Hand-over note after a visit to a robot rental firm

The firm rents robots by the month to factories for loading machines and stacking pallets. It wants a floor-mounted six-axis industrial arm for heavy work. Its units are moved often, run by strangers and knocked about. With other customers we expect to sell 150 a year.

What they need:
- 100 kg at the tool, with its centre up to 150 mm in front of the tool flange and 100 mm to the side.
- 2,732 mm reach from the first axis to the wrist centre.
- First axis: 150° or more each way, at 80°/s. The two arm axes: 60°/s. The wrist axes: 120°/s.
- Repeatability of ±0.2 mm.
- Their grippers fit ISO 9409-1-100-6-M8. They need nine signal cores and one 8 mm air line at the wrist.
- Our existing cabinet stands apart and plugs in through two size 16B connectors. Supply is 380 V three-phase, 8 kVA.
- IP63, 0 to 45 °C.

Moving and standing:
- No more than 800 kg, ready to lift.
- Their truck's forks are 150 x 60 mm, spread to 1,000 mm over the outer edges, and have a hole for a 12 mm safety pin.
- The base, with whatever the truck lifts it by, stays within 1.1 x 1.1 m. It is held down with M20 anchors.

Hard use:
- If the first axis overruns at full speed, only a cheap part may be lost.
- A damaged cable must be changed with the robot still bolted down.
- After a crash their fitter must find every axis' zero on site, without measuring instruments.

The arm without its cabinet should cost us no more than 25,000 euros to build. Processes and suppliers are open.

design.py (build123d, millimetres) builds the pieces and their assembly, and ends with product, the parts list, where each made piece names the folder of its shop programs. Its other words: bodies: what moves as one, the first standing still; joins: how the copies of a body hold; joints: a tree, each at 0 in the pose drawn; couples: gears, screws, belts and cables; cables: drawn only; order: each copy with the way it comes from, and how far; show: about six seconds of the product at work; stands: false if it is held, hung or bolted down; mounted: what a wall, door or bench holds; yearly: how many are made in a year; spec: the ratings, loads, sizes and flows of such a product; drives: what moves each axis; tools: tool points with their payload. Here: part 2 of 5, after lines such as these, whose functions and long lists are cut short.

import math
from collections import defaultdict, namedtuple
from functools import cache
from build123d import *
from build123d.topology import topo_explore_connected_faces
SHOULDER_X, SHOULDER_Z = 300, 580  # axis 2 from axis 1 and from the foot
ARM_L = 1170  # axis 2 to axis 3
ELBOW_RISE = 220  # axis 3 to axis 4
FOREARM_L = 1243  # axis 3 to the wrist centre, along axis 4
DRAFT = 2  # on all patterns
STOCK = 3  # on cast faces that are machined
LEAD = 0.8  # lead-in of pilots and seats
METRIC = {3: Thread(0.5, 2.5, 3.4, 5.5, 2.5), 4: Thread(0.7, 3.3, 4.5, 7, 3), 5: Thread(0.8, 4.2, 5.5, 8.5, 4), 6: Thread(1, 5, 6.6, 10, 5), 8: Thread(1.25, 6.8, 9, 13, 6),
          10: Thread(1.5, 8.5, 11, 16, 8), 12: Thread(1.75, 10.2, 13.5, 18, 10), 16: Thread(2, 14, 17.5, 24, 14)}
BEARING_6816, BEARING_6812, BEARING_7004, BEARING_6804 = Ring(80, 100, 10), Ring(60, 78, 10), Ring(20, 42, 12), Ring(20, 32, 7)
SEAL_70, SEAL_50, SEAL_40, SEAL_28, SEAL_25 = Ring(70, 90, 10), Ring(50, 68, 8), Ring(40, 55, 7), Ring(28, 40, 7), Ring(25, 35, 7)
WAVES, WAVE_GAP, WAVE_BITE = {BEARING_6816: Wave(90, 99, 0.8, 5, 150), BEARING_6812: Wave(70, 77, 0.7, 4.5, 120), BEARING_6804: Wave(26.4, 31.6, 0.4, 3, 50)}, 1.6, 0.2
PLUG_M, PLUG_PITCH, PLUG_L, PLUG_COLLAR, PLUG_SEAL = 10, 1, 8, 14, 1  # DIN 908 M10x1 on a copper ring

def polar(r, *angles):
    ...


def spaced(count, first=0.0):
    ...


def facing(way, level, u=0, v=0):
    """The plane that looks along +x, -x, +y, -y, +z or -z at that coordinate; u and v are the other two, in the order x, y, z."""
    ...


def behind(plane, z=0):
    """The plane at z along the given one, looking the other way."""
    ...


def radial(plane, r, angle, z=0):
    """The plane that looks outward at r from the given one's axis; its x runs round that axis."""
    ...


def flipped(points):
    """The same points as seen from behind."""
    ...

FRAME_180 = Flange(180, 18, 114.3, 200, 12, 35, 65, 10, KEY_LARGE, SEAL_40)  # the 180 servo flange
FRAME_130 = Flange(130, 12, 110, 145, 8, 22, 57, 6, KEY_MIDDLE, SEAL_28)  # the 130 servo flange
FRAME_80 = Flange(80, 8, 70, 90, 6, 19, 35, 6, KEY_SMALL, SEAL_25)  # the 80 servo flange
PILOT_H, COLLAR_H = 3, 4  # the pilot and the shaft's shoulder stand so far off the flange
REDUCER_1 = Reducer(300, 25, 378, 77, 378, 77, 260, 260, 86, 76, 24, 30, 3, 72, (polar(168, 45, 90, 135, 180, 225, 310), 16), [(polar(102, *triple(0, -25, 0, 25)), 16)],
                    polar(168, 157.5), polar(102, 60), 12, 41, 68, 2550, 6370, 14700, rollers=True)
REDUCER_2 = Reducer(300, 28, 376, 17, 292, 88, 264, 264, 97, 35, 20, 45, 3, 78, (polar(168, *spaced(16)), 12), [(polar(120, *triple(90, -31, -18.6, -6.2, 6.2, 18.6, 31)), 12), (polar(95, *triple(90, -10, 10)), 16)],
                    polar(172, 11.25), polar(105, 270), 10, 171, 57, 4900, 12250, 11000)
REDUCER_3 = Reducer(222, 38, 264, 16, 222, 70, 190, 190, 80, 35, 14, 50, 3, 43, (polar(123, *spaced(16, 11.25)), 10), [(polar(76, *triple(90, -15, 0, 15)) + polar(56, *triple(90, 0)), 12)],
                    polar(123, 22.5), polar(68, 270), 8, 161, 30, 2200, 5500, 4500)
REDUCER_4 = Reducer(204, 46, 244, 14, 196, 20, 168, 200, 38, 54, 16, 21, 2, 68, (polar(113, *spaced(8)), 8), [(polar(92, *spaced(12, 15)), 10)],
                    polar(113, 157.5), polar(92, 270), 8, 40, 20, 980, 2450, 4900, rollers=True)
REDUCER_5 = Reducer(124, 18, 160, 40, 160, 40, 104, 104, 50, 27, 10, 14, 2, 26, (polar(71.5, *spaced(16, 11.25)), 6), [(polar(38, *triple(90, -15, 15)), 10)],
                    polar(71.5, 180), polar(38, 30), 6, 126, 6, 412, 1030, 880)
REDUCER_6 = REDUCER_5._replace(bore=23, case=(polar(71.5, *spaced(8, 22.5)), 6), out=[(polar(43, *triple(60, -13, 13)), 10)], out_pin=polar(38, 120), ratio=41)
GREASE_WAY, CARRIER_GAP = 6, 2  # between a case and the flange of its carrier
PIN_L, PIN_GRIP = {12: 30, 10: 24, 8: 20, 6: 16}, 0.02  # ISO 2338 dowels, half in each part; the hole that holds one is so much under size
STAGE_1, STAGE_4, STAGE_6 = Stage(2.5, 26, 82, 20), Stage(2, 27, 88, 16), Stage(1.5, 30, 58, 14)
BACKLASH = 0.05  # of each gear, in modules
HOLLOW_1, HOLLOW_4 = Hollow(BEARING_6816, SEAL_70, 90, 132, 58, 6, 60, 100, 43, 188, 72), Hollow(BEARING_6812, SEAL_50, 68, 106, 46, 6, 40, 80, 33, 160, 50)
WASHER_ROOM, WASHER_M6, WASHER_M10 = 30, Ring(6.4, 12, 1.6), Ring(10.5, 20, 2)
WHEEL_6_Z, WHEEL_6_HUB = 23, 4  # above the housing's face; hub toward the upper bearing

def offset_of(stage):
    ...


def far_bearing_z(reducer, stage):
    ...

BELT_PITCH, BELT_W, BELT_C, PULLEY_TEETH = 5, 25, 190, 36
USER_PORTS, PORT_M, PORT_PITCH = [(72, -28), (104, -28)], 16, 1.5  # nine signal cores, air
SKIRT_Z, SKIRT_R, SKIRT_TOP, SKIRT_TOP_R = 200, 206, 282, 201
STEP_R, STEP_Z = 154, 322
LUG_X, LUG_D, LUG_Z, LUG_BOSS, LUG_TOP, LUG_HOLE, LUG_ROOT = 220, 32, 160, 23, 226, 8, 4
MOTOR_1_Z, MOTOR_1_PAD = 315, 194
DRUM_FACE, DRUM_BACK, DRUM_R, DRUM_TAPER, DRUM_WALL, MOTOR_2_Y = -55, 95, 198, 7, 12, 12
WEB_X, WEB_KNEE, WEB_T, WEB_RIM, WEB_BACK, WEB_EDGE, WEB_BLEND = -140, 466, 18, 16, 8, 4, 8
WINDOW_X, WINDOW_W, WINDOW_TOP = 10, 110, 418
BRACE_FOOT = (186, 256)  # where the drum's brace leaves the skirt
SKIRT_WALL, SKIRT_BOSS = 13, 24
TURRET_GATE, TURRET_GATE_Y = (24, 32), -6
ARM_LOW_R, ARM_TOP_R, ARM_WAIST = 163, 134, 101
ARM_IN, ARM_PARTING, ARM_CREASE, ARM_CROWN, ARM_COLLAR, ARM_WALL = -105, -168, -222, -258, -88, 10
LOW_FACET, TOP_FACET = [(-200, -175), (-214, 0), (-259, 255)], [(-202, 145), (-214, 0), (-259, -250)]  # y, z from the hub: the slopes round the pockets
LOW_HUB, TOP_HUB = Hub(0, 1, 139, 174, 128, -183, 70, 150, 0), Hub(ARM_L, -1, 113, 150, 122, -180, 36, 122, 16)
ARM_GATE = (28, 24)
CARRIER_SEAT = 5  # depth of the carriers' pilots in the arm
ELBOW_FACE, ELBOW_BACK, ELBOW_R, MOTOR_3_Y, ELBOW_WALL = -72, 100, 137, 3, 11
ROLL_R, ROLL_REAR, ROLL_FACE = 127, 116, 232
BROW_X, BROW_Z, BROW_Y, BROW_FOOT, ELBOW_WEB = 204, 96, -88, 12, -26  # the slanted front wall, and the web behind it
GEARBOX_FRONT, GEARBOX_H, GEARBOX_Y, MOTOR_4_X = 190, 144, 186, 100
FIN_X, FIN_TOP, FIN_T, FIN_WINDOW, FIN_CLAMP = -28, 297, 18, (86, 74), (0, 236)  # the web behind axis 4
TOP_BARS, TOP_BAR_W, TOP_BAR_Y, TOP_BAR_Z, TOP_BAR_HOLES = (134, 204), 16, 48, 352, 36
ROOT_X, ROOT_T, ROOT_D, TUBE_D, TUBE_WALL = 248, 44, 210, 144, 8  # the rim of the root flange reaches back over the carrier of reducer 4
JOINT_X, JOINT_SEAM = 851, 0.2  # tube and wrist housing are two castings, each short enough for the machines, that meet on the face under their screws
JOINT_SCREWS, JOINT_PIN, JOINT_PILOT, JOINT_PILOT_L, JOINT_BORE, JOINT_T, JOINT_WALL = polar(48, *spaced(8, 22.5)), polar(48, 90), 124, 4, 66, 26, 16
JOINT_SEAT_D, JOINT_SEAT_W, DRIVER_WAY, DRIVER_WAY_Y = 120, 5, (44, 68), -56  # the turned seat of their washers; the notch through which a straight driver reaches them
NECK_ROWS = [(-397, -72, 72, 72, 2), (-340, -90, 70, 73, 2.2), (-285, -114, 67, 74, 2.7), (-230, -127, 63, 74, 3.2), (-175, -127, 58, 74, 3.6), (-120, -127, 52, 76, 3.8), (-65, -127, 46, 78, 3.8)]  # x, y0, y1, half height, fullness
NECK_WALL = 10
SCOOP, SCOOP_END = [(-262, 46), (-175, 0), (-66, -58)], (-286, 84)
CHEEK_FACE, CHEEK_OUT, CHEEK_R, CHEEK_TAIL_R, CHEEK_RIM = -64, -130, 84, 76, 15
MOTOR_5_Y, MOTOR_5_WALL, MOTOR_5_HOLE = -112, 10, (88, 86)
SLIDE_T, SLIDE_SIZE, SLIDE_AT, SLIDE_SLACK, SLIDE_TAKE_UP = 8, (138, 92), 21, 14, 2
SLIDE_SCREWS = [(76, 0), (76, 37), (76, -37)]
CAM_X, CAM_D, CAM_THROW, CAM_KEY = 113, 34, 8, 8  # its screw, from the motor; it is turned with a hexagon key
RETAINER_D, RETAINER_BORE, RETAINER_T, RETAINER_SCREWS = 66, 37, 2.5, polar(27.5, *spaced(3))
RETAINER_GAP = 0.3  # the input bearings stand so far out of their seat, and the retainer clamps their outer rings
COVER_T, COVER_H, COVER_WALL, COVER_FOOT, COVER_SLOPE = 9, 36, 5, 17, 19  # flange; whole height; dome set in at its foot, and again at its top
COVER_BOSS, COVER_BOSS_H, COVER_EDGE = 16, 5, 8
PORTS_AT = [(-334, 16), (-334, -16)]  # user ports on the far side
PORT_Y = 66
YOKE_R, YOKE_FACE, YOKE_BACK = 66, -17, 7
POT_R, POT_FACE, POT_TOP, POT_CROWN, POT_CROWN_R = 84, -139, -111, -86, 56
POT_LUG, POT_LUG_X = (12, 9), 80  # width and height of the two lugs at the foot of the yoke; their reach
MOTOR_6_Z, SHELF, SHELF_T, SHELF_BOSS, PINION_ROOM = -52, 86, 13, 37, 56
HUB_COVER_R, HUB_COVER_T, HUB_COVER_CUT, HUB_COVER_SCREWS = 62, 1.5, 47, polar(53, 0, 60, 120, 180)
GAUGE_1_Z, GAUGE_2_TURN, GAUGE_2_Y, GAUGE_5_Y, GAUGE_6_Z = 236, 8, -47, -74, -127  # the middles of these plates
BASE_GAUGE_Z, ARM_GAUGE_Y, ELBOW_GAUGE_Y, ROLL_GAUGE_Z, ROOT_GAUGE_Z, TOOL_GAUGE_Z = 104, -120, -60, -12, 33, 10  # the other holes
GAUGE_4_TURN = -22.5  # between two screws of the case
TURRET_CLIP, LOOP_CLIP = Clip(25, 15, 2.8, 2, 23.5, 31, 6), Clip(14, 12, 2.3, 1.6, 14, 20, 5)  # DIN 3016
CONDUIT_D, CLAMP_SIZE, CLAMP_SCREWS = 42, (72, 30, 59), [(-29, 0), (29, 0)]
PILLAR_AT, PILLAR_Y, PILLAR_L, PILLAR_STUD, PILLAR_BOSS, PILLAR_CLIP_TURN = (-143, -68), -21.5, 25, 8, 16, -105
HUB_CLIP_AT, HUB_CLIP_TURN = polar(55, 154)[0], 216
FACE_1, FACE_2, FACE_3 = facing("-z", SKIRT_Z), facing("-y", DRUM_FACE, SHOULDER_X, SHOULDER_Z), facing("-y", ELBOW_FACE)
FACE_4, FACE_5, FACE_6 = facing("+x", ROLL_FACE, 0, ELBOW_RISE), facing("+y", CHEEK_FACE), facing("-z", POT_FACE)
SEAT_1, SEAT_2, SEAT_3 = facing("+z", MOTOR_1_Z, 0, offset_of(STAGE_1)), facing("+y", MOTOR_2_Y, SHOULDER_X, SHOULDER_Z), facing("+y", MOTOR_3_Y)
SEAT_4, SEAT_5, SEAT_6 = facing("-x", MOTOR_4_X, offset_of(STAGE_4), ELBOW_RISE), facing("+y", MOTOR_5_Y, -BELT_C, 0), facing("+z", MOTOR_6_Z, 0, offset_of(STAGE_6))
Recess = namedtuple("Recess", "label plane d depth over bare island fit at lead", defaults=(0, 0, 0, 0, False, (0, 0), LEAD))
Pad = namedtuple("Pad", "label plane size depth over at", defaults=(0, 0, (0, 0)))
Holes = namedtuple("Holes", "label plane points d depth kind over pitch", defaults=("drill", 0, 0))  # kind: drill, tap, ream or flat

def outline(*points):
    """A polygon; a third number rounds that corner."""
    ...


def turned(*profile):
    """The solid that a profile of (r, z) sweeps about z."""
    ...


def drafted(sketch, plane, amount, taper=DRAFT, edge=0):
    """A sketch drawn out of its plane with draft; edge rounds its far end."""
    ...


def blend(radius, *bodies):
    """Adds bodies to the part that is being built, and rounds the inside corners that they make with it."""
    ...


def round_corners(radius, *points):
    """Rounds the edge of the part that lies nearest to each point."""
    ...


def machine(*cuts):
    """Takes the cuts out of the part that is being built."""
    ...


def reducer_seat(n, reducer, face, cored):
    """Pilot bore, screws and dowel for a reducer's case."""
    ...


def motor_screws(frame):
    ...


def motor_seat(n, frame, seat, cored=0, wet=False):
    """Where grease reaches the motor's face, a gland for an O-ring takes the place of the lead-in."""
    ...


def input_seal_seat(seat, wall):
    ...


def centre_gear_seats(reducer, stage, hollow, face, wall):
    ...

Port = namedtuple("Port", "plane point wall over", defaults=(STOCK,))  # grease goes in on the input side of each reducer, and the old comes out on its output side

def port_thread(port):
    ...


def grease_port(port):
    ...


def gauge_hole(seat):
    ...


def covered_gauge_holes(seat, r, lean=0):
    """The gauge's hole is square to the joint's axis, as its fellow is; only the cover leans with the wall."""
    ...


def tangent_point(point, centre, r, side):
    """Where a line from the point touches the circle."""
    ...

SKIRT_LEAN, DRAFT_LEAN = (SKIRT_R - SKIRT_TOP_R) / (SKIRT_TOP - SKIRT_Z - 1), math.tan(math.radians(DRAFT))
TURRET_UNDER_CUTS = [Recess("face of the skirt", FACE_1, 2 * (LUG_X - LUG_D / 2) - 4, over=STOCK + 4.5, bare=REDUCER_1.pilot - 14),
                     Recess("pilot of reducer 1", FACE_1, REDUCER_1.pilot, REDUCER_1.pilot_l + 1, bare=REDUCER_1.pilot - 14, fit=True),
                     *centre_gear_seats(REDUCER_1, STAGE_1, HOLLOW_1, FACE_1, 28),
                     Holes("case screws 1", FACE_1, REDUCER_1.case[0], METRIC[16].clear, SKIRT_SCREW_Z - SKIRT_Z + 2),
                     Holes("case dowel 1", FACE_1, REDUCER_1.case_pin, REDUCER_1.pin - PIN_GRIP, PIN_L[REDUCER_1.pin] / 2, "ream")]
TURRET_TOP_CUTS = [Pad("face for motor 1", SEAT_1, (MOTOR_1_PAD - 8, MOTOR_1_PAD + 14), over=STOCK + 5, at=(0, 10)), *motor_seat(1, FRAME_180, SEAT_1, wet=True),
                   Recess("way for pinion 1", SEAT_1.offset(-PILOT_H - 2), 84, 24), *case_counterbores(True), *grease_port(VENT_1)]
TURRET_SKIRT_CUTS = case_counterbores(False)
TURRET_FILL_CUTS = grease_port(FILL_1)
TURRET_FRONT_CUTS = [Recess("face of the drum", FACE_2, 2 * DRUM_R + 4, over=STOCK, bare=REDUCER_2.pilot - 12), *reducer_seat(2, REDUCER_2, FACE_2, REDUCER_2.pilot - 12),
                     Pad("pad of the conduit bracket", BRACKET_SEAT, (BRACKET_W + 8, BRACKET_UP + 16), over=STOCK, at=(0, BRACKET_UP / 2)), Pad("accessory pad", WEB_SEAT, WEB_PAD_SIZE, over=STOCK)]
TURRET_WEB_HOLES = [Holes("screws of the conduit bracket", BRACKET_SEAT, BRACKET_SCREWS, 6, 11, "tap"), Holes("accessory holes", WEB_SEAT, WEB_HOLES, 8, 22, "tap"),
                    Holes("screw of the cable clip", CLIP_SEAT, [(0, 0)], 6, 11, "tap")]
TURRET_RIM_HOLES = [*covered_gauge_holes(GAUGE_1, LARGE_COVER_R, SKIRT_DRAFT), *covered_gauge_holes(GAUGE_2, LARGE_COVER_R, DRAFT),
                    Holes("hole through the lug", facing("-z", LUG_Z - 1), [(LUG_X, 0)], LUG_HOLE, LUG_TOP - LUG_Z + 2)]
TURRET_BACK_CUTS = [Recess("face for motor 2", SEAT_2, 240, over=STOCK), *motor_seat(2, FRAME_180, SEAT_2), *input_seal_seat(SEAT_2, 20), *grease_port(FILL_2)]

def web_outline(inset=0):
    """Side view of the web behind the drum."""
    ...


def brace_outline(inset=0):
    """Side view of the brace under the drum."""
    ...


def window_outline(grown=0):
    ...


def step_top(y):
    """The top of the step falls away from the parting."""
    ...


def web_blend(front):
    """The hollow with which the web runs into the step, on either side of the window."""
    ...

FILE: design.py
@cache
def turret_pattern():
    parting, front = Plane.XZ, STOCK - DRUM_FACE
    with BuildSketch() as drum:
        with Locations((SHOULDER_X, SHOULDER_Z)):
            Circle(DRUM_R + 1)
    with BuildPart() as turret:
        add(turned((0, SKIRT_Z - 20), (SKIRT_R - 4, SKIRT_Z - 2), (SKIRT_R, SKIRT_Z + 1), (SKIRT_TOP_R, SKIRT_TOP, 7), (STEP_R + 2, SKIRT_TOP + 4, 5), (STEP_R - 1, STEP_Z - 1, 9), (0, STEP_Z + 1)))
        extrude(Plane.YZ * outline((-220, 0), (220, 0), (220, step_top(220)), (0, STEP_Z), (-220, step_top(220))), 220, both=True, mode=Mode.INTERSECT)  # draft from the parting
        root = LUG_D / 2 + LUG_ROOT
        with Locations((LUG_X, 0, 0)):  # stop lug
            add(turned((0, LUG_Z - 1), (LUG_D / 2, LUG_Z, 3), (LUG_D / 2, SKIRT_Z + 0.5, LUG_ROOT), (root + 0.3, SKIRT_Z + 0.5), (root + 0.3, SKIRT_Z + 3), (0, SKIRT_Z + 3)))
        add([drafted(outline((SKIRT_R - 15, SKIRT_Z + 1), (LUG_X + root + 2, SKIRT_Z + 1), (LUG_X + root + 2, LUG_TOP, 8), (SKIRT_R - 15, LUG_TOP)), parting, way * LUG_BOSS, edge=4) for way in (1, -1)])
        add([drafted(shape, parting, front, edge=edge) for shape, edge in ((web_outline(), WEB_EDGE), (brace_outline(), 0), (drum.sketch, 0))])
        add([drafted(web_outline(), parting, -WEB_BACK), drafted(brace_outline(), parting, 8 - DRUM_BACK, DRUM_TAPER), drafted(drum.sketch, parting, -DRUM_BACK, DRUM_TAPER, edge=4)])
        round_corners(WEB_EDGE, (STEP_R + 10, -front, SKIRT_TOP + 2))  # brace to skirt
        add(web_blend(front))
        half = MOTOR_1_PAD / 2 + 4
        add(drafted(outline((-half, SKIRT_TOP - 6), (half, SKIRT_TOP - 6), (half, STEP_Z + 0.5), (-half, STEP_Z + 0.5)), parting, -offset_of(STAGE_1) - MOTOR_1_PAD / 2, 1.1))  # pad of motor 1
        add([drafted(window_outline(), parting, amount, -DRUM_TAPER / 3) for amount in (front + 2, -12)], mode=Mode.SUBTRACT)
        near, far = facing("-y", -front, SHOULDER_X, SHOULDER_Z), facing("+y", DRUM_BACK, SHOULDER_X, SHOULDER_Z)
        r, floor, cup = REDUCER_2.pilot / 2, REDUCER_2.pilot_l + STOCK, DRUM_BACK - MOTOR_2_Y - STOCK
        add(near.location * turned((0, 1), (r - 3, 1), (r - 4.5, -floor - 14, 8), (0, -floor - 14)), mode=Mode.SUBTRACT)
        with Locations(*[near.offset(-floor - 14).location * Pos(*point) for point in motor_screws(FRAME_180)]):  # bosses keep the screws of motor 2 out of the grease
            add(turned((0, -1), (19, -1), (13, 6, 3), (0, 6)))
        add(far.location * turned((0, 1), (DRUM_R - DRUM_WALL - 10, 1), (DRUM_R - DRUM_WALL - 14, -cup, 12), (0, -cup)), mode=Mode.SUBTRACT)
        round_corners(4, (SHOULDER_X - 75, DRUM_BACK - 8, SHOULDER_Z - 173))  # brace to drum
        round_corners(6, *[(WINDOW_X + side * WINDOW_W / 2, DRUM_FACE / 2, STEP_Z) for side in (1, -1)])  # the window's sill
    return turret.part


@cache
def turret_core():
    """The gear room of axis 1, down into its print."""
    r, boss = REDUCER_1.pilot / 2 - 4, SKIRT_Z - far_bearing_z(REDUCER_1, STAGE_1) - STOCK
    with BuildPart() as core:
        add(turned((0, SKIRT_Z - 70), (r - 6, SKIRT_Z - 58), (r - 1, SKIRT_Z - 12), (r, SKIRT_Z + 24), (r - 8, STEP_Z - 44, 10), (r - 24, STEP_Z - 24, 8), (70, STEP_Z - 24, 6), (62, boss, 3), (0, boss)))
        with BuildSketch(Plane.XY.offset(SKIRT_Z + 28)) as between:  # the skirt is hollow between the screws' bosses
            Circle(SKIRT_TOP_R - SKIRT_WALL)
            for x, y in flipped(REDUCER_1.case[0]):
                with Locations(Rot(0, 0, math.degrees(math.atan2(y, x))) * Pos(math.hypot(x, y) + 20, 0)):
                    SlotCenterToCenter(40, 2 * SKIRT_BOSS, mode=Mode.SUBTRACT)
        extrude(amount=SKIRT_TOP - SKIRT_WALL - SKIRT_Z - 28)
        with Locations((0, offset_of(STAGE_1), 0)):  # room for the pinion
            add(turned((0, SKIRT_Z + 28), (46, SKIRT_Z + 28, 5), (46, STEP_Z - 32, 5), (0, STEP_Z - 32)))
            with Locations(motor_screws(FRAME_180)[2:]):  # bosses keep the motor's screws out of the grease
                add(turned((0, SKIRT_TOP), (13, SKIRT_TOP, 4), (15, STEP_Z), (0, STEP_Z)), mode=Mode.SUBTRACT)
    return core.part


def cored_pocket(sketch, far):
    """From the back of the web to the parting, and on into the core's print."""
    with BuildPart() as room:
        add([drafted(sketch, Plane.XZ, -DRUM_FACE - WEB_T, 1), drafted(sketch, Plane.XZ, -far, 1)])
    return room.part


@cache
def turret_pockets():
    """What is hollowed out behind the web and under the drum."""
    with BuildSketch() as pockets:
        add(web_outline(WEB_RIM))
        add(window_outline(WEB_RIM), mode=Mode.SUBTRACT)
        with Locations((SHOULDER_X, SHOULDER_Z)):
            Circle(DRUM_R + 2, mode=Mode.SUBTRACT)
        fillet(pockets.vertices().filter_by(lambda v: v.Y < STEP_Z + 20 or v.X > WINDOW_X + WINDOW_W), 5)
    return cored_pocket(pockets.sketch, 36)


@cache
def brace_pocket():
    """The brace is open to the far side."""
    with BuildSketch() as pocket:
        add(outline((BRACE_FOOT[0] - 60, STEP_Z + 8), (BRACE_FOOT[0] - 22, SKIRT_TOP + 14), (BRACE_FOOT[0] + 18, SKIRT_TOP + 14), (SHOULDER_X + 80, SKIRT_TOP + 152), (BRACE_FOOT[0] - 60, SHOULDER_Z - 60)))
        with Locations((SHOULDER_X, SHOULDER_Z)):
            Circle(DRUM_R + 1, mode=Mode.SUBTRACT)
        fillet(pocket.vertices(), 6)
    return cored_pocket(pocket.sketch, DRUM_BACK + 25)


def make_turret():
    with BuildPart() as turret:
        add(turret_pattern())
        with Locations((SHOULDER_X + DRUM_R - 3, TURRET_GATE_Y, SHOULDER_Z)):  # where the gate is ground off
            Box(8, *TURRET_GATE)
        add([turret_core(), turret_pockets(), brace_pocket()], mode=Mode.SUBTRACT)
        machine(*TURRET_UNDER_CUTS, *TURRET_TOP_CUTS, *TURRET_SKIRT_CUTS, *TURRET_FILL_CUTS, *TURRET_FRONT_CUTS, *TURRET_BACK_CUTS, *TURRET_WEB_HOLES, *TURRET_RIM_HOLES)
    return turret.part


ARM_HUBS = [(2, LOW_HUB, REDUCER_2, DRUM_FACE - REDUCER_2.out_z), (3, TOP_HUB, REDUCER_3, ELBOW_FACE - REDUCER_3.out_z)]
ARM_GAUGE_HOLES = [gauge_hole(radial(facing("-y", ARM_GAUGE_Y, 0, hub.z), r - DRAFT_LEAN * (ARM_GAUGE_Y - ARM_PARTING), turn)) for hub, r, turn in ((LOW_HUB, ARM_LOW_R, GAUGE_2_TURN), (TOP_HUB, ARM_TOP_R, 0))]


def hub_floor(hub):
    return facing("-y", hub.floor, 0, hub.z)


def hub_port(hub, seat_y):
    return Port(hub_floor(hub), (0, 0), seat_y - hub.floor - 2 * STOCK)


def clamp_seat(hub):
    """Where the conduit clamp stands on a pocket's floor."""
    return Plane(hub_floor(hub).location * Pos(0, hub.way * hub.clamp) * Rot(0, 0, hub.clamp_turn))


def hub_inner_cuts(n, hub, reducer, seat_y):
    mouth = facing("+y", seat_y + CARRIER_SEAT, 0, hub.z)
    return [Recess(f"pilot of carrier {n}", mouth, reducer.out_d, CARRIER_SEAT, bare=2 * hub.dish - 10, fit=True)]


def hub_outer_cuts(n, hub, reducer, seat_y):
    return [Recess(f"seat of the carrier screws {n} and the grease plug", hub_floor(hub), reducer.out_d + 2, over=STOCK), Pad("pad of the conduit clamp", clamp_seat(hub), (CLAMP_SIZE[0] + 12, CLAMP_SIZE[1] + 6), over=STOCK)]


def hub_holes(n, hub, reducer, seat_y):
    floor, wall = hub_floor(hub), seat_y - hub.floor + 2
    return [*[Holes(f"carrier screws {n}", floor, points, METRIC[m].clear, wall) for points, m in reducer.out], Holes(f"carrier dowel {n}", floor, reducer.out_pin, reducer.pin - PIN_GRIP, wall, "ream"),
            Holes("screws of the conduit clamp", clamp_seat(hub), CLAMP_SCREWS, 6, 14, "tap"), port_thread(hub_port(hub, seat_y))]


def arm_flank():
    """Radius of the hollow flank that touches both hubs, and the height of the waist."""
    low, high = 1000, 9000
    for _ in range(50):
        r = (low + high) / 2
        rise = [math.sqrt((r + hub) ** 2 - (r + ARM_WAIST) ** 2) for hub in (ARM_LOW_R, ARM_TOP_R)]
        low, high = (r, high) if sum(rise) < ARM_L else (low, r)
    return r, rise[0]


def arm_half_width(z):
    r, waist_z = arm_flank()
    return ARM_WAIST + r - math.sqrt(r * r - (z - waist_z) ** 2)


def arm_outline():
    r, waist_z = arm_flank()
    centre = Vector(ARM_WAIST + r, waist_z)
    low, top = centre.normalized() * ARM_LOW_R, Vector(0, ARM_L) + (centre - Vector(0, ARM_L)).normalized() * ARM_TOP_R
    with BuildSketch() as side:
        with BuildLine():
            ThreePointArc((-low.X, low.Y), (0, -ARM_LOW_R), low)
            ThreePointArc(low, (ARM_WAIST, waist_z), top)
            ThreePointArc(top, (0, ARM_L + ARM_TOP_R), (-top.X, top.Y))
            ThreePointArc((-top.X, top.Y), (-ARM_WAIST, waist_z), (-low.X, low.Y))
        make_face()
    return side.sketch


def arm_section(z, half, back, crease, crown, corner=0):
    with BuildSketch(Plane.XY.offset(z)) as section:
        with BuildLine():
            Polyline((-half, crease), (-half, back), (half, back), (half, crease))
            ThreePointArc((half, crease), (0, crown), (-half, crease))
        make_face()
        if corner:
            fillet(section.vertices(), corner)
    return section.sketch


@cache
def arm_pattern():
    parting = facing("-y", ARM_PARTING)
    with BuildPart() as crown:
        loft([arm_section(z, arm_half_width(z) + 14, 0, ARM_CREASE + 10, ARM_CROWN) for z in range(-180, ARM_L + 200, 170)])
        for hub, facet in ((LOW_HUB, LOW_FACET), (TOP_HUB, TOP_FACET)):
            with BuildSketch(Plane.YZ):
                with BuildLine():
                    points = [(y, hub.z + z) for y, z in facet]
                    ThreePointArc(*points)
                    end = hub.z - hub.way * 240
                    Polyline(points[2], (ARM_CROWN - 20, points[2][1]), (ARM_CROWN - 20, end), (points[0][0], end), points[0])
                make_face()
            extrude(amount=260, both=True, mode=Mode.SUBTRACT)
    with BuildPart() as arm:
        add(drafted(arm_outline(), parting, ARM_PARTING - ARM_CROWN + 5))
        add(crown.part, mode=Mode.INTERSECT)
        fillet([e for e in arm.edges() if e.length > 500 and e.center().Y < ARM_PARTING - 20], 10)
        add(drafted(arm_outline(), parting, ARM_PARTING - ARM_IN, edge=11))
        add(facing("+y", ARM_IN - 14).location * turned((0, 0), (ARM_LOW_R - 2.5, 0), (ARM_LOW_R - 3.5, ARM_COLLAR - ARM_IN + 14, 3), (0, ARM_COLLAR - ARM_IN + 14)))  # collar over reducer 2
        for n, hub, reducer, seat_y in ARM_HUBS:  # the reducers' noses run in these
            r, deep = reducer.nose / 2 + 3, ARM_COLLAR - seat_y - CARRIER_SEAT
            add(facing("+y", ARM_COLLAR, 0, hub.z).location * turned((0, 1), (r + 2, 1), (r, -deep, 3), (hub.dish + 4, -deep), (hub.dish - 6, -deep - 15, 6), (0, -deep - 15)), mode=Mode.SUBTRACT)
    return arm.part


def pocket_outline(hub):
    corner = (hub.mouth_w / 2, hub.mouth)
    x, y = tangent_point(corner, (0, 0), hub.pocket, -1)
    with BuildSketch() as pocket:
        with BuildLine():
            Polyline((x, y), corner, (-corner[0], corner[1]), (-x, y))
            ThreePointArc((-x, y), (0, -hub.pocket), (x, y))
        make_face()
        fillet(pocket.vertices().group_by(Axis.Y)[-1], 14)
    return Rot(0, 0, 90 - 90 * hub.way) * pocket.sketch


@cache
def arm_prints():
    """The two pockets, out into the core's prints."""
    return [drafted(pocket_outline(hub), facing("-y", hub.floor - STOCK, 0, hub.z), hub.floor - ARM_CROWN + 30, -0.5) for hub in (LOW_HUB, TOP_HUB)]


@cache
def arm_core():
    first, last = LOW_HUB.mouth - 10, ARM_L - TOP_HUB.mouth + 12
    with BuildPart() as core:
        stations = [first + k * (last - first) / 8 for k in range(9)]
        loft([arm_section(z, arm_half_width(z) - ARM_WALL - 1, ARM_IN - ARM_WALL, ARM_CREASE + 4 + ease, ARM_CROWN + ARM_WALL + ease, 14) for z, ease in zip(stations, (20, 2, 0, 0, 0, 0, 0, 2, 22))])
        add(arm_prints())
    return core.part


def make_upper_arm():
    with BuildPart() as arm:
        add(arm_pattern())
        with Locations((0, ARM_PARTING, 4 - ARM_LOW_R)):  # where the gate is ground off
            Box(*ARM_GATE, 8)
        add(arm_core(), mode=Mode.SUBTRACT)
        for hub in ARM_HUBS:
            machine(*hub_inner_cuts(*hub), *hub_outer_cuts(*hub), *hub_holes(*hub))
        machine(*ARM_GAUGE_HOLES)
    return arm.part


# ================================================================ elbow housing
FIN_SEAT = Plane(facing("-y", 2 - FIN_T / 2, *FIN_CLAMP).location * Rot(0, 0, -90))
BAR_TOP = facing("+z", TOP_BAR_Z)
FILL_4 = Port(facing("+x", GEARBOX_FRONT - STOCK, offset_of(STAGE_4) + 30, ELBOW_RISE), (0, 0), 14, 8)
FILL_3, VENT_4 = Port(SEAT_3, (0, 98), 37), Port(facing("-x", ROLL_REAR, -45, ELBOW_RISE + 72), (0, 0), 16, 4)
ELBOW_NEAR_CUTS = [Recess("face for reducer 3", FACE_3, 2 * ELBOW_R + 4, over=STOCK, bare=REDUCER_3.pilot - 12), *reducer_seat(3, REDUCER_3, FACE_3, REDUCER_3.pilot - 12),
                   Pad("pad of the conduit clamp", FIN_SEAT, (CLAMP_SIZE[0] + 8, CLAMP_SIZE[1] + 8), over=STOCK), Holes("screws of the conduit clamp", FIN_SEAT, CLAMP_SCREWS, 6, FIN_T, "tap")]
ELBOW_FAR_CUTS = [Recess("face for motor 3", SEAT_3, 236, over=STOCK), *motor_seat(3, FRAME_180, SEAT_3), *input_seal_seat(SEAT_3, 20), port_thread(FILL_3)]
ELBOW_FRONT_CUTS = [Recess("face for reducer 4", FACE_4, 2 * ROLL_R + 4, over=STOCK + 5, bare=REDUCER_4.pilot - 12), *reducer_seat(4, REDUCER_4, FACE_4, REDUCER_4.pilot - 12),
                    *centre_gear_seats(REDUCER_4, STAGE_4, HOLLOW_4, FACE_4, 14), *grease_port(FILL_4)]
ELBOW_REAR_CUTS = [Pad("face for motor 4", SEAT_4, (FRAME_130.size + 34, GEARBOX_H + 6), over=STOCK + 5, at=(6, -8)), *motor_seat(4, FRAME_130, SEAT_4, wet=True),
                   Recess("way for pinion 4", SEAT_4.offset(-PILOT_H - 2), 68, 24), *grease_port(VENT_4)]
ELBOW_BAR_HOLES = [Holes("accessory holes", BAR_TOP, [(x, y) for x in TOP_BARS for y in (TOP_BAR_HOLES, -TOP_BAR_HOLES)], 8, 12, "tap", 2)]
BROW_FOOT_X = ELBOW_R ** 2 / tangent_point((BROW_X, BROW_Z), (0, 0), ELBOW_R, -1)[0]  # where the front wall passes the level of axis 3
ELBOW_GAUGE_HOLES = [gauge_hole(facing("+x", BROW_FOOT_X - 2, ELBOW_GAUGE_Y, 0)), gauge_hole(radial(FACE_4, ROLL_R, GAUGE_4_TURN, ROLL_GAUGE_Z))]


def elbow_outline(inset=0):
    """Side view of the body round axis 3, up into the housing of axis 4."""
    r, brow = ELBOW_R - inset, (BROW_X - inset, BROW_Z + inset / 3)
    low, top = tangent_point(brow, (0, 0), r, -1), (ROLL_REAR + 20, ELBOW_R + 1 - inset)
    high = tangent_point(top, (0, 0), r, 1)
    with BuildSketch() as side:
        with BuildLine():
            Polyline(low, brow, (brow[0], top[1]), top, high)
            ThreePointArc(high, (-r, 0), low)
        make_face()
    return side.sketch


@cache
def elbow_pattern():
    parting, front, axis_4 = Plane.XZ, STOCK - ELBOW_FACE, facing("+x", 0, 0, ELBOW_RISE).location
    with BuildSketch() as brow:  # the front wall stands out on the near side
        add(elbow_outline(0.5))
        add(elbow_outline(ELBOW_WALL + 4), mode=Mode.SUBTRACT)
        add(outline((ELBOW_R + 4, BROW_FOOT), (300, BROW_FOOT), (300, ELBOW_R - 16), (ELBOW_R + 4, ELBOW_R - 16)), mode=Mode.INTERSECT)
    with BuildSketch() as hollow:  # the near side is a web between the ring and the front wall
        add(outline((ELBOW_R - 6, 0), (BROW_X - 18, BROW_Z + 3, 10), (BROW_X - 18, ELBOW_RISE), (-20, ELBOW_RISE), (-20, 0)))
        Circle(ELBOW_R + 2, mode=Mode.SUBTRACT)
        fillet(hollow.vertices().sort_by(Axis.Y)[0], 4)
    with BuildSketch() as far_hollow:  # on the far side the same room is open between the ring and the gear case
        add(elbow_outline(ELBOW_WALL + 2))
        Circle(ELBOW_R + 1, mode=Mode.SUBTRACT)
        fillet(far_hollow.vertices(), 5)
    with BuildPart() as elbow:
        add([drafted(elbow_outline(), parting, front, 1.5), drafted(elbow_outline(), parting, -ELBOW_BACK, 1.5, edge=4), drafted(brow.sketch, parting, -BROW_Y, 1.5)])
        add(drafted(hollow.sketch, facing("-y", ELBOW_WEB), front + ELBOW_WEB + 1, -DRAFT), mode=Mode.SUBTRACT)
        add(drafted(far_hollow.sketch, facing("-y", 1), -ELBOW_BACK, -1.3), mode=Mode.SUBTRACT)
        add(axis_4 * turned((0, ROLL_REAR - 9), (ROLL_R, ROLL_REAR + 1, 8), (ROLL_R, ROLL_FACE + STOCK - 1), (0, ROLL_FACE + STOCK + 8)))
        x0, z0, z1 = MOTOR_4_X - STOCK - 4, ELBOW_RISE - GEARBOX_H / 2 - 2, ELBOW_RISE + GEARBOX_H / 2 + 2
        add(drafted(outline((x0, z0), (GEARBOX_FRONT + 3, z0, 8), (GEARBOX_FRONT + 3, z1, 8), (x0, z1)), parting, -GEARBOX_Y, 1.2, edge=4))
        add(drafted(outline((x0 + 0.5, ELBOW_R - 8), (GEARBOX_FRONT, ELBOW_R - 8), (GEARBOX_FRONT, z0 + 6), (x0 + 0.5, z0 + 6)), parting, 2 - ELBOW_BACK, 1.2))  # foot of the gear case
        fin = outline((FIN_X, 100), (ROLL_REAR + 6, 100), (ROLL_REAR + 6, FIN_TOP), (FIN_X, FIN_TOP, 10))
        add([drafted(fin, parting, way * FIN_T / 2) for way in (1, -1)])
        for x in TOP_BARS:  # accessory bars
            bar = outline((x - TOP_BAR_W / 2 - 1, TOP_BAR_Z - 35), (x + TOP_BAR_W / 2 + 1, TOP_BAR_Z - 35), (x + TOP_BAR_W / 2 + 1, TOP_BAR_Z + 1, 3), (x - TOP_BAR_W / 2 - 1, TOP_BAR_Z + 1, 3))
            add([drafted(bar, parting, way * TOP_BAR_Y, 1.2) for way in (1, -1)])
        r, floor, cup = REDUCER_3.pilot / 2, front + MOTOR_3_Y - 31, ELBOW_BACK - MOTOR_3_Y - STOCK
        add(facing("-y", -front).location * turned((0, 1), (r - 3, 1), (r - 4.5, -floor, 8), (0, -floor)), mode=Mode.SUBTRACT)
        add(facing("+y", ELBOW_BACK).location * turned((0, 1), (ELBOW_R - ELBOW_WALL - 1, 1), (ELBOW_R - ELBOW_WALL - 3.5, -cup, 4), (0, -cup)), mode=Mode.SUBTRACT)
        round_corners(6, (ROLL_REAR - 8, -FIN_T / 2, ELBOW_RISE), *[(ELBOW_R / 3, side * FIN_T / 2, ELBOW_R) for side in (1, -1)])  # the fin's roots
        round_corners(4, (0.7 * ELBOW_R, ELBOW_WEB, 0.7 * ELBOW_R))  # ring to web
    return elbow.part


@cache
def elbow_core():
    """The gear room of axis 4, out into its print."""
    r, boss = REDUCER_4.pilot / 2 - 3, ROLL_FACE + far_bearing_z(REDUCER_4, STAGE_4) + STOCK
    seat = ROLL_FACE - REDUCER_4.pilot_l
    with BuildPart() as core:
        add(facing("+x", 0, 0, ELBOW_RISE).location * turned((0, ROLL_FACE + 68), (r - 6, ROLL_FACE + 60), (r - 1, ROLL_FACE + 10), (r, seat + 2), (ROLL_R - 16, seat - 6, 6), (ROLL_R - 16, ROLL_REAR + 13, 10), (58, ROLL_REAR + 13, 4), (50, boss, 3), (0, boss)))
        add(facing("+x", 0, offset_of(STAGE_4), ELBOW_RISE).location * turned((0, MOTOR_4_X + 26), (56, MOTOR_4_X + 26, 8), (56, GEARBOX_FRONT - 12, 8), (0, GEARBOX_FRONT - 12)))
    return core.part


@cache
def fin_core():
    """The window in the fin, where the cables enter the tube."""
    with BuildSketch() as window:
        with Locations((ROLL_REAR - 3 - FIN_WINDOW[0] / 2, ELBOW_RISE)):
            RectangleRounded(*FIN_WINDOW, 24)
    with BuildPart() as core:
        add([drafted(window.sketch, Plane.XZ, reach, 1) for reach in (FIN_T + 6, -44)])
    return core.part


def make_elbow_housing():
    with BuildPart() as elbow:
        add(elbow_pattern())
        add([elbow_core(), fin_core()], mode=Mode.SUBTRACT)
        machine(*ELBOW_NEAR_CUTS, *ELBOW_FAR_CUTS, *ELBOW_FRONT_CUTS, *ELBOW_REAR_CUTS, *ELBOW_BAR_HOLES, *ELBOW_GAUGE_HOLES)
    return elbow.part


# ================================================================ forearm tube, along its own z from the root face
TUBE_L, ROOT_NECK = JOINT_X - ROOT_X, TUBE_D / 2 + 0.6
ROOT_SEAT = ROLL_FACE + REDUCER_4.out_z - ROOT_X
DRAIN_4 = Port(Plane.XY.offset(REDUCER_4.out_z), polar(92, 30)[0], 9)  # in the carrier's face

TUBE_HOLES = [Holes("carrier screws 4", behind(Plane.XY), flipped(REDUCER_4.out[0][0]), METRIC[10].clear, ROOT_T + 1),
              Holes("carrier dowel 4", behind(Plane.XY, ROOT_SEAT), flipped(REDUCER_4.out_pin), REDUCER_4.pin, PIN_L[REDUCER_4.pin] / 2 + 1, "ream"),
              Holes("screws of the wrist housing", Plane.XY.offset(TUBE_L + JOINT_PILOT_L), JOINT_SCREWS, 10, JOINT_T + JOINT_PILOT_L + 4, "tap"),
              Holes("dowel of the wrist housing", Plane.XY.offset(TUBE_L + JOINT_PILOT_L), JOINT_PIN, 8 - PIN_GRIP, PIN_L[8] / 2, "ream"),
              Holes("way to the drain plug", behind(Plane.XY), flipped([DRAIN_4.point]), PLUG_COLLAR + 1, ROOT_T + 1), gauge_hole(radial(Plane.XY, ROOT_D / 2, GAUGE_4_TURN, ROOT_GAUGE_Z))]
PILOT_PLAY = 0.03


@cache
def tube_core():
    r, end, seat, floor = TUBE_D / 2 - TUBE_WALL, TUBE_L - JOINT_T, REDUCER_4.out_d / 2 - STOCK, ROOT_SEAT - STOCK
    return turned((0, -78), (seat - 5, -70), (seat - 1, -STOCK), (seat, floor, 4), (r - 4, floor, 2), (r - 4, ROOT_T - 10, 10), (r, ROOT_T + 20, 10), (r, end, 4), (JOINT_BORE / 2, end, 3), (JOINT_BORE / 2, TUBE_L + 60), (0, TUBE_L + 64))


def make_forearm_tube():
    seat, spigot, end = REDUCER_4.out_d / 2, (JOINT_PILOT - PILOT_PLAY) / 2, TUBE_L + JOINT_PILOT_L
    with BuildPart() as tube:
        add(turned((0, ROOT_SEAT), (seat, ROOT_SEAT), (seat, LEAD), (seat + LEAD, 0), (ROOT_D / 2 - LEAD, 0), (ROOT_D / 2, LEAD), (ROOT_D / 2, ROOT_T - LEAD), (ROOT_D / 2 - LEAD, ROOT_T), (ROOT_NECK, ROOT_T, 4),
                   (ROOT_NECK, ROOT_T + 6.5), (TUBE_D / 2, ROOT_T + 9), (TUBE_D / 2, TUBE_L - JOINT_SEAM), (spigot, TUBE_L - JOINT_SEAM), (spigot, end - LEAD), (spigot - LEAD, end), (0, end)))
        add(tube_core(), mode=Mode.SUBTRACT)
        machine(*TUBE_HOLES)
    return tube.part


# ================================================================ wrist housing
NECK_FACE, COVER_FACE, SLIDE_SEAT = facing("-x", JOINT_X - FOREARM_L), facing("-y", CHEEK_OUT), facing("-y", MOTOR_5_Y, -BELT_C, 0)
BEARINGS_5 = facing("-y", MOTOR_5_Y - COLLAR_H)  # the input shaft's bearings end where the motor's shoulder does
BOSS_5 = BEARINGS_5.offset(-RETAINER_GAP)
SLIDE_TRAVEL, SLIDE_MIDDLE = SLIDE_SLACK + SLIDE_TAKE_UP, (SLIDE_SLACK - SLIDE_TAKE_UP) / 2
COVER_SCREWS = polar(CHEEK_R - COVER_EDGE, 90, 0, -90) + [(x - BELT_C, z) for x, z in polar(CHEEK_TAIL_R - COVER_EDGE, 90, 180, 270)]
COVER_JACKS = polar(CHEEK_R - COVER_EDGE, 45) + [(x - BELT_C, z) for x, z in polar(CHEEK_TAIL_R - COVER_EDGE, 225)]
PORT_SEAT = facing("+y", PORT_Y)
FILL_5 = Port(facing("-y", MOTOR_5_Y - 1), (0, -50), 32)  # under the cover
PILLAR_SEAT, GAUGE_5 = facing("+y", PILLAR_Y), radial(FACE_5, CHEEK_R, 0, GAUGE_5_Y - CHEEK_FACE)
JOINT_SEAT = Recess("seat of the washers", facing("+x", NECK_FACE.origin.X + JOINT_PILOT_L + JOINT_WALL), JOINT_SEAT_D, over=JOINT_SEAT_W, bare=JOINT_BORE)
NECK_CUTS = [Recess("face for the forearm tube", NECK_FACE, TUBE_D + 8, over=STOCK + 2, bare=JOINT_BORE - 6), Recess("pilot of the forearm tube", NECK_FACE, JOINT_PILOT, JOINT_PILOT_L, bare=JOINT_BORE - 6, fit=True),
             Holes("screws of the forearm tube", NECK_FACE, flipped(JOINT_SCREWS), METRIC[10].clear, JOINT_WALL + JOINT_PILOT_L + 2), Holes("dowel of the forearm tube", NECK_FACE, flipped(JOINT_PIN), 8, JOINT_WALL + JOINT_PILOT_L + 2, "ream")]
CHEEK_INNER_CUTS = [Recess("face for reducer 5", FACE_5, 2 * CHEEK_R + 4, over=40, bare=0), *reducer_seat(5, REDUCER_5, FACE_5, 0),
                    Pad("way for the driver", facing("+y", DRIVER_WAY_Y, -CHEEK_R - 4, 0), DRIVER_WAY, over=24), Recess("seat of the pillar", PILLAR_SEAT, PILLAR_BOSS + 10, over=10, at=PILLAR_AT),
                    Holes("spot faces of the user ports", PORT_SEAT, flipped(PORTS_AT), 24, 0, "flat", 8), Holes("user ports", PORT_SEAT, flipped(PORTS_AT), PORT_M, 16, "tap", pitch=PORT_PITCH)]
CHEEK_OUTER_CUTS = [Pad("face for the cover", COVER_FACE, (BELT_C + CHEEK_R + CHEEK_TAIL_R + 16, 2 * CHEEK_R + 12), over=STOCK + 4, at=((CHEEK_R - CHEEK_TAIL_R - BELT_C) / 2, 0)),
                    Pad("seat of the motor plate", SLIDE_SEAT, (SLIDE_SIZE[0] + SLIDE_TRAVEL + 4, SLIDE_SIZE[1] + 3), over=MOTOR_5_Y - CHEEK_OUT, at=(SLIDE_AT + SLIDE_MIDDLE, 0)),
                    Recess("seat of the tension cam", SLIDE_SEAT, CAM_D + 2 * CAM_THROW + 6, over=STOCK, at=(CAM_X, 0)),
                    Pad("way for motor 5", SLIDE_SEAT, (MOTOR_5_HOLE[0] + SLIDE_TRAVEL, MOTOR_5_HOLE[1]), 3 * MOTOR_5_WALL, at=(SLIDE_MIDDLE, 0)), Recess("face of the bearing boss", BOSS_5, RETAINER_D + 10, over=STOCK),
                    Recess("seat of the input bearings", BOSS_5, BEARING_7004.od, 2 * BEARING_7004.w - RETAINER_GAP, fit=True), Recess("seat of the input seal", BEARINGS_5.offset(-2 * BEARING_7004.w), SEAL_25.od, SEAL_25.w + 4, fit=True),
                    Recess("spot face of the grease plug", FILL_5.plane, PLUG_COLLAR + 18, over=FILL_5.over, at=FILL_5.point),
                    Holes("screws of the cover", COVER_FACE, COVER_SCREWS, 5, 12, "tap"), Holes("screws of the motor plate and the cam", SLIDE_SEAT, [*SLIDE_SCREWS, (CAM_X, 0)], 6, MOTOR_5_WALL + 6, "tap")]
CHEEK_HOLES = [Holes("screws of the bearing retainer", BOSS_5, RETAINER_SCREWS, 4, 10, "tap"), port_thread(FILL_5), Holes("stud of the pillar", PILLAR_SEAT, [PILLAR_AT], LOOP_CLIP.m, PILLAR_STUD + 2, "tap"),
               *covered_gauge_holes(GAUGE_5, CHEEK_R)]


def oval(x, y0, y1, high, fullness):
    """A section across the forearm, between an ellipse (2) and a square; its halves lean in from the parting."""
    y, half, lean = (y0 + y1) / 2, (y1 - y0) / 2, high * math.tan(math.radians(DRAFT)) * (fullness - 2) / 2
    edges = []
    for way in (1, -1):
        rays = [(math.cos(t), math.sin(t)) for t in (k * math.pi / 14 for k in range(15))]
        unit = [(c / (s := (abs(c) ** fullness + abs(n) ** fullness) ** (1 / fullness)), n / s) for c, n in rays]
        points = [(x, y + (half - lean * v) * u, way * high * v) for u, v in unit]
        edges.append(Edge.make_spline(points, [Vector(0, -lean, way * high), Vector(0, -lean, -way * high)], parameters=[float(k) for k in range(15)]))
    return Wire(edges)


def cheek_outline(inset=0):
    with BuildSketch() as cheek:
        with BuildLine():
            slope = math.degrees(math.asin((CHEEK_R - CHEEK_TAIL_R) / BELT_C))
            (x, z), (u, v) = polar(CHEEK_R - inset, 90 + slope)[0], polar(CHEEK_TAIL_R - inset, 90 + slope)[0]
            ThreePointArc((x, -z), (CHEEK_R - inset, 0), (x, z))
            Line((x, z), (u - BELT_C, v))
            ThreePointArc((u - BELT_C, v), (inset - CHEEK_TAIL_R - BELT_C, 0), (u - BELT_C, -v))
            Line((u - BELT_C, -v), (x, -z))
        make_face()
    return cheek.sketch


@cache
def wrist_housing_pattern():
    with BuildSketch() as scoop:
        with BuildLine():
            sweep_in = ThreePointArc(*SCOOP)
            TangentArc(SCOOP[0], SCOOP_END, tangent=-(sweep_in % 0))
            Polyline(SCOOP[2], (0, SCOOP[2][1]), (0, SCOOP_END[1]), SCOOP_END)
        make_face()
    near, far = CHEEK_OUT - STOCK, CHEEK_FACE + STOCK
    with BuildPart() as cheek:
        extrude(facing("-y", far + 4) * cheek_outline(), far - near + 8)
        extrude(Plane.YZ * outline((near - 3, 0), (near, -90), (far, -90), (far + 3, 0), (far, 90), (near, 90)), 400, both=True, mode=Mode.INTERSECT)
    with BuildPart() as housing:
        add(Solid.make_loft([oval(*row) for row in NECK_ROWS]))
        end = outline((NECK_ROWS[0][0] - 20, -100), (NECK_ROWS[0][0] + 0.5, -100), (NECK_ROWS[0][0] + 0.5, 100), (NECK_ROWS[0][0] - 20, 100))
        add([drafted(shape, Plane.XY, way * 90, -DRAFT) for shape in (scoop.sketch, end) for way in (1, -1)], mode=Mode.SUBTRACT)
        add(cheek.part)
    return housing.part


@cache
def neck_core():
    """The hollow from the tube to the mouth, out into its prints."""
    rows = [(x, max(y0 + NECK_WALL + 1, MOTOR_5_Y + MOTOR_5_WALL), y1 - NECK_WALL, high - NECK_WALL, n) for x, y0, y1, high, n in NECK_ROWS]
    first = JOINT_SEAT.plane.origin.X + STOCK
    with BuildPart() as core:
        add(Solid.make_loft([oval(*row) for row in rows]))
        extrude(Plane.XY * outline((first, -150), (-CHEEK_R - 8, -150), (-CHEEK_R - 8, 150), (first, 150)), 100, both=True, mode=Mode.INTERSECT)
        add(facing("+x", first).location * turned((0, -79), (JOINT_BORE / 2, -75), (JOINT_BORE / 2, 5), (0, 5)))
        with Locations(PILLAR_SEAT.location * Pos(*PILLAR_AT)):  # boss for the pillar
            add(turned((0, -20), (PILLAR_BOSS / 2, -20, 4), (PILLAR_BOSS / 2, 10), (0, 10)), mode=Mode.SUBTRACT)
    return core.part


@cache
def belt_core():
    """The room under the cover, out into its print."""
    with BuildPart() as core:
        add(drafted(cheek_outline(CHEEK_RIM - 1), facing("-y", CHEEK_OUT - 45), CHEEK_OUT - 45 - MOTOR_5_Y + STOCK, 1, edge=4))
        add(BOSS_5.location * turned((0, -4), (RETAINER_D / 2 + 4, -4), (RETAINER_D / 2 + 2, STOCK), (0, STOCK)), mode=Mode.SUBTRACT)
    return core.part


def make_wrist_housing():
    with BuildPart() as housing:
        add(wrist_housing_pattern())
        add([neck_core(), belt_core()], mode=Mode.SUBTRACT)
        machine(*NECK_CUTS, JOINT_SEAT, *CHEEK_INNER_CUTS, *CHEEK_OUTER_CUTS, *CHEEK_HOLES)
    return housing.part


# ================================================================ wrist cover, on its own z = 0
COVER_STOCK = 2
COVER_CUTS = [Pad("sealing face", behind(Plane.XY), (BELT_C + CHEEK_R + CHEEK_TAIL_R + 12, 2 * CHEEK_R + 12), over=COVER_STOCK, at=((CHEEK_R - CHEEK_TAIL_R - BELT_C) / 2, 0))]
COVER_HOLES = [Holes("screws", Plane.XY.offset(COVER_T), COVER_SCREWS, METRIC[5].clear, COVER_T + 1), Holes("jacking holes", Plane.XY.offset(COVER_T), COVER_JACKS, 6, COVER_T + 2, "tap"),
               Holes("accessory holes", Plane.XY.offset(COVER_H + COVER_BOSS_H), [(0, 0), (-BELT_C, 0)], 4, 6, "tap")]


@cache
def cover_pattern():
    with BuildPart() as dome:
        loft([Plane.XY.offset(COVER_T - 1) * cheek_outline(COVER_FOOT), Plane.XY.offset(COVER_H) * cheek_outline(COVER_FOOT + COVER_SLOPE)], ruled=True)
        fillet(dome.edges().group_by(Axis.Z)[-1], 4)
    with BuildPart() as cover:
        add(drafted(cheek_outline(0.5), Plane.XY.offset(-COVER_STOCK), COVER_T + COVER_STOCK, edge=1.5))
        add(dome.part)
        with Locations((0, 0, COVER_H - 1), (-BELT_C, 0, COVER_H - 1)):
            add(turned((0, 0), (COVER_BOSS / 2 + 1, 0), (COVER_BOSS / 2, COVER_BOSS_H + 1, 1), (0, COVER_BOSS_H + 1)))
        fillet([e for e in cover.edges() if abs(e.center().Z - COVER_H) < 0.01 and e.length < 4 * COVER_BOSS and e.geom_type == GeomType.CIRCLE], 2)
        fillet([e for e in cover.edges() if abs(e.center().Z - COVER_T) < 0.01 and abs(e.center().Y) < CHEEK_R - COVER_FOOT and -BELT_C - CHEEK_TAIL_R + COVER_FOOT < e.center().X < CHEEK_R - COVER_FOOT], 3)
    return cover.part


@cache
def cover_core():
    """The room under the dome, down into its print."""
    with BuildPart() as core:
        levels = ((-24, COVER_FOOT), (-COVER_STOCK, COVER_FOOT - 1), (COVER_T - 4, COVER_FOOT + 3.5), (COVER_H - COVER_WALL, COVER_FOOT + COVER_SLOPE + 2.5))
        loft([Plane.XY.offset(z) * cheek_outline(inset) for z, inset in levels], ruled=True)
        fillet(core.edges().group_by(Axis.Z)[-1], 3)
    return core.part


def make_wrist_cover():
    with BuildPart() as cover:
        add(cover_pattern())
        add(cover_core(), mode=Mode.SUBTRACT)
        machine(*COVER_CUTS, *COVER_HOLES)
    return cover.part


# ================================================================ wrist body
YOKE_SEAT, YOKE_REAR = facing("-y", YOKE_FACE), facing("+y", YOKE_BACK)
CARRIER_5_Y = CHEEK_FACE + REDUCER_5.out_z
YOKE_SUNK = 11  # counterbores of the carrier screws
FILL_6 = Port(facing("+y", offset_of(STAGE_6) + SHELF_BOSS - 2.5, 0, POT_CROWN), (0, 0), 9, 4)
DRAIN_5 = Port(facing("+z", YOKE_R - 2.5, 0, (YOKE_FACE + YOKE_BACK) / 2), (0, 0), 9, 4)  # on top of the yoke, with a way to the carrier's bore
GAUGE_6 = radial(FACE_6, POT_R, 0, POT_FACE - GAUGE_6_Z)
BEARING_6_MOUTH = FACE_6.offset(-WHEEL_6_Z - STAGE_6.width - WHEEL_6_HUB)
BODY_UNDER_CUTS = [Recess("face for reducer 6", FACE_6, 2 * POT_R + 4, over=STOCK + 3, bare=REDUCER_6.pilot - 30), *reducer_seat(6, REDUCER_6, FACE_6, REDUCER_6.pilot - 30),
                   Recess("face of the bearing boss", BEARING_6_MOUTH, BEARING_6804.od + 22, over=STOCK),
                   Recess("seat of the input bearing and its wave washer", BEARING_6_MOUTH, BEARING_6804.od, BEARING_6804.w + WAVE_GAP, fit=True)]
BODY_TOP_CUTS = [Pad("face for motor 6", SEAT_6, (SHELF + 24, SHELF + 10), over=STOCK + 2, at=(0, 6)), *motor_seat(6, FRAME_80, SEAT_6, PINION_ROOM - 2, wet=True), *grease_port(DRAIN_5)]
BODY_NEAR_CUTS = [Recess("face for carrier 5", YOKE_SEAT, 2 * CHEEK_R - 4, over=STOCK + 3), Recess("pilot of carrier 5", YOKE_SEAT, REDUCER_5.out_d, CARRIER_5_Y - YOKE_FACE, fit=True),
                  Holes("carrier screws 5", YOKE_SEAT, flipped(REDUCER_5.out[0][0]), METRIC[10].clear, YOKE_BACK - YOKE_FACE - YOKE_SUNK + 2),
                  Holes("carrier dowel 5", facing("-y", CARRIER_5_Y), flipped(REDUCER_5.out_pin), REDUCER_5.pin, PIN_L[REDUCER_5.pin] / 2 + 1, "ream")]
BODY_FAR_CUTS = [Pad("face for the hub cover", YOKE_REAR, (2 * YOKE_R + 24, YOKE_R + HUB_COVER_CUT + 11), over=STOCK + 4.5, at=(0, (HUB_COVER_CUT - YOKE_R) / 2 - 4)),
                 Holes("counterbores of the carrier screws", YOKE_REAR, REDUCER_5.out[0][0], 18, YOKE_SUNK, "flat"), Holes("screws of the hub cover", YOKE_REAR, flipped(HUB_COVER_SCREWS), 4, 9, "tap"), *grease_port(FILL_6)]
BODY_HOLES = [Holes("way for the grease", DRAIN_5.plane.offset(-DRAIN_5.wall), [(0, 0)], GREASE_WAY + 2, YOKE_R - DRAIN_5.wall), Holes("way for the grease", facing("-y", CARRIER_5_Y), [(0, 0)], GREASE_WAY + 2, 9),
              Holes("screw of the cable clip", YOKE_REAR, [HUB_CLIP_AT], LOOP_CLIP.m, 9, "tap"), gauge_hole(radial(YOKE_REAR, YOKE_R, 0, (YOKE_FACE - YOKE_BACK) / 2)), *covered_gauge_holes(GAUGE_6, POT_R)]


@cache
def wrist_body_pattern():
    near, far, offset = YOKE_FACE - STOCK, YOKE_BACK + STOCK, offset_of(STAGE_6)
    with BuildPart() as yoke:
        with BuildSketch(facing("-y", far + 4)):
            Circle(YOKE_R)
            add(outline((-YOKE_R, 0), (-YOKE_R, POT_TOP - 3), (YOKE_R, POT_TOP - 3), (YOKE_R, 0)))
        extrude(amount=far - near + 8)
        extrude(Plane.XY * outline((0, near - 2.5), (70, near), (70, far), (0, far + 2.5), (-70, far), (-70, near)), 130, both=True, mode=Mode.INTERSECT)
    shelf = outline((far - 4, MOTOR_6_Z - SHELF_T - 1), (offset + SHELF / 2 + 1, MOTOR_6_Z - SHELF_T - 1, 3), (offset + SHELF / 2 + 1, MOTOR_6_Z + STOCK), (far - 4, MOTOR_6_Z + STOCK))
    with BuildPart() as body:
        add(turned((0, POT_FACE - 8), (POT_R, POT_FACE - 8), (POT_R, POT_TOP, 4), (POT_CROWN_R + 6, POT_TOP + 4, 6), (POT_CROWN_R, POT_CROWN + 1, 8), (0, POT_CROWN + 1)))
        low = POT_FACE - STOCK
        extrude(Plane.XZ * outline((0, low - 2), (90, low + 1), (90, POT_CROWN - 3), (0, POT_CROWN), (-90, POT_CROWN - 3), (-90, low + 1)), 90, both=True, mode=Mode.INTERSECT)  # draft from the parting
        add(yoke.part)
        (wide, high), middle = POT_LUG, (YOKE_FACE + YOKE_BACK) / 2
        lug = outline((middle - wide / 2 - 1, POT_TOP - 6), (middle + wide / 2 + 1, POT_TOP - 6), (middle + wide / 2 + 1, POT_TOP + high + 1, 4), (middle - wide / 2 - 1, POT_TOP + high + 1, 4))
        add([drafted(lug, Plane.YZ, way * POT_LUG_X, 1.1, edge=2) for way in (1, -1)])
        blend(6, Pos(0, offset) * turned((0, POT_FACE + 11), (SHELF_BOSS, POT_FACE + 12, 5), (SHELF_BOSS, MOTOR_6_Z - 2), (0, MOTOR_6_Z - 2)))  # round the pinion
        blend(3, *[drafted(shelf, Plane.YZ, way * SHELF / 2, 1.5) for way in (1, -1)])
        blend(4, *[drafted(outline((0, POT_TOP), (offset, POT_TOP), (offset, MOTOR_6_Z - 4), (0, MOTOR_6_Z - 4)), Plane.YZ, way * 24, 1.5) for way in (1, -1)])
    return body.part


@cache
def wrist_body_core():
    """The gear room of axis 6 and the room of its pinion, each out into a print."""
    r, boss = REDUCER_6.pilot / 2 - 4, BEARING_6_MOUTH.origin.Z - STOCK
    with BuildPart() as core:
        add(turned((0, POT_FACE - 49), (r - 4, POT_FACE - 44), (r - 1, POT_FACE - 7), (r, POT_FACE + 24), (r - 8, POT_FACE + 26), (r - 9, POT_CROWN - 11, 3), (26, POT_CROWN - 11, 2), (22, boss, 2), (0, boss)))
        with Locations((0, offset_of(STAGE_6), 0)):
            add(turned((0, POT_FACE + 18.5), (PINION_ROOM / 2, POT_FACE + 18.5, 3), (PINION_ROOM / 2, MOTOR_6_Z + 32), (0, MOTOR_6_Z + 36)))
    return core.part


def make_wrist_body():
    with BuildPart() as body:
        add(wrist_body_pattern())
        add(wrist_body_core(), mode=Mode.SUBTRACT)
        machine(*BODY_UNDER_CUTS, *BODY_TOP_CUTS, *BODY_NEAR_CUTS, *BODY_FAR_CUTS, *BODY_HOLES)
    return body.part


# ================================================================ gears; the teeth are hobbed and hardened but not ground
def gear_outline(module, teeth):
    """Involute teeth of 20 degrees, the first on +x."""
    pitch = module * teeth / 2
    base, tip, root = pitch * math.cos(math.radians(20)), pitch + module, pitch - 1.25 * module
    involute = lambda r: math.tan(math.acos(base / r)) - math.acos(base / r)
    half = lambda r: math.degrees((math.pi / 2 - BACKLASH) / teeth + involute(pitch) - involute(max(r, base)))
    low = max(base, root + 0.3 * module)
    foot = half(low) + math.degrees(0.2 * module / root)
    edges = []
    for a in spaced(teeth):
        flanks = [[polar(r, a + side * half(r))[0] for r in (low, (low + tip) / 2, tip)] for side in (-1, 1)]
        feet = polar(root, a - foot, a + foot, a + 360 / teeth - foot)
        edges += [Edge.make_line(feet[0], flanks[0][0]), Edge.make_three_point_arc(*flanks[0]), Edge.make_line(flanks[0][2], flanks[1][2]), Edge.make_three_point_arc(*flanks[1][::-1]),
                  Edge.make_line(flanks[1][0], feet[1]), Edge.make_line(feet[1], feet[2])]
    return Face(Wire(edges))


def keyway(shaft, key):
    """The keyway of a hub, toward +x."""
    return outline((0, -key.b / 2), (shaft / 2 + key.hub, -key.b / 2), (shaft / 2 + key.hub, key.b / 2), (0, key.b / 2))


def bored(d, low, high):
    """A fitting bore with a lead-in at each end."""
    return turned((0, low), (d / 2 + 0.5, low), (d / 2, low + 0.5), (d / 2, high - 0.5), (d / 2 + 0.5, high), (0, high))


def make_pinion(size):
    """On the motor's shoulder at z = 0."""
    frame = size.frame
    with BuildPart() as pinion:
        add(turned((0, 0), (size.hub / 2 - 0.5, 0), (size.hub / 2, 0.5), (size.hub / 2, size.length - size.teeth_l), (0, size.length - size.teeth_l)))
        extrude(Plane.XY.offset(size.length - size.teeth_l) * gear_outline(size.stage.module, size.stage.pinion), size.teeth_l)
        add(bored(frame.shaft, 0, size.bore_l), mode=Mode.SUBTRACT)
        extrude(keyway(frame.shaft, frame.key), size.bore_l, mode=Mode.SUBTRACT)
        if size.bore_l < size.length:  # the end washer lies inside
            machine(Recess("washer room", Plane.XY.offset(size.length), WASHER_ROOM, size.length - size.bore_l))
    return pinion.part
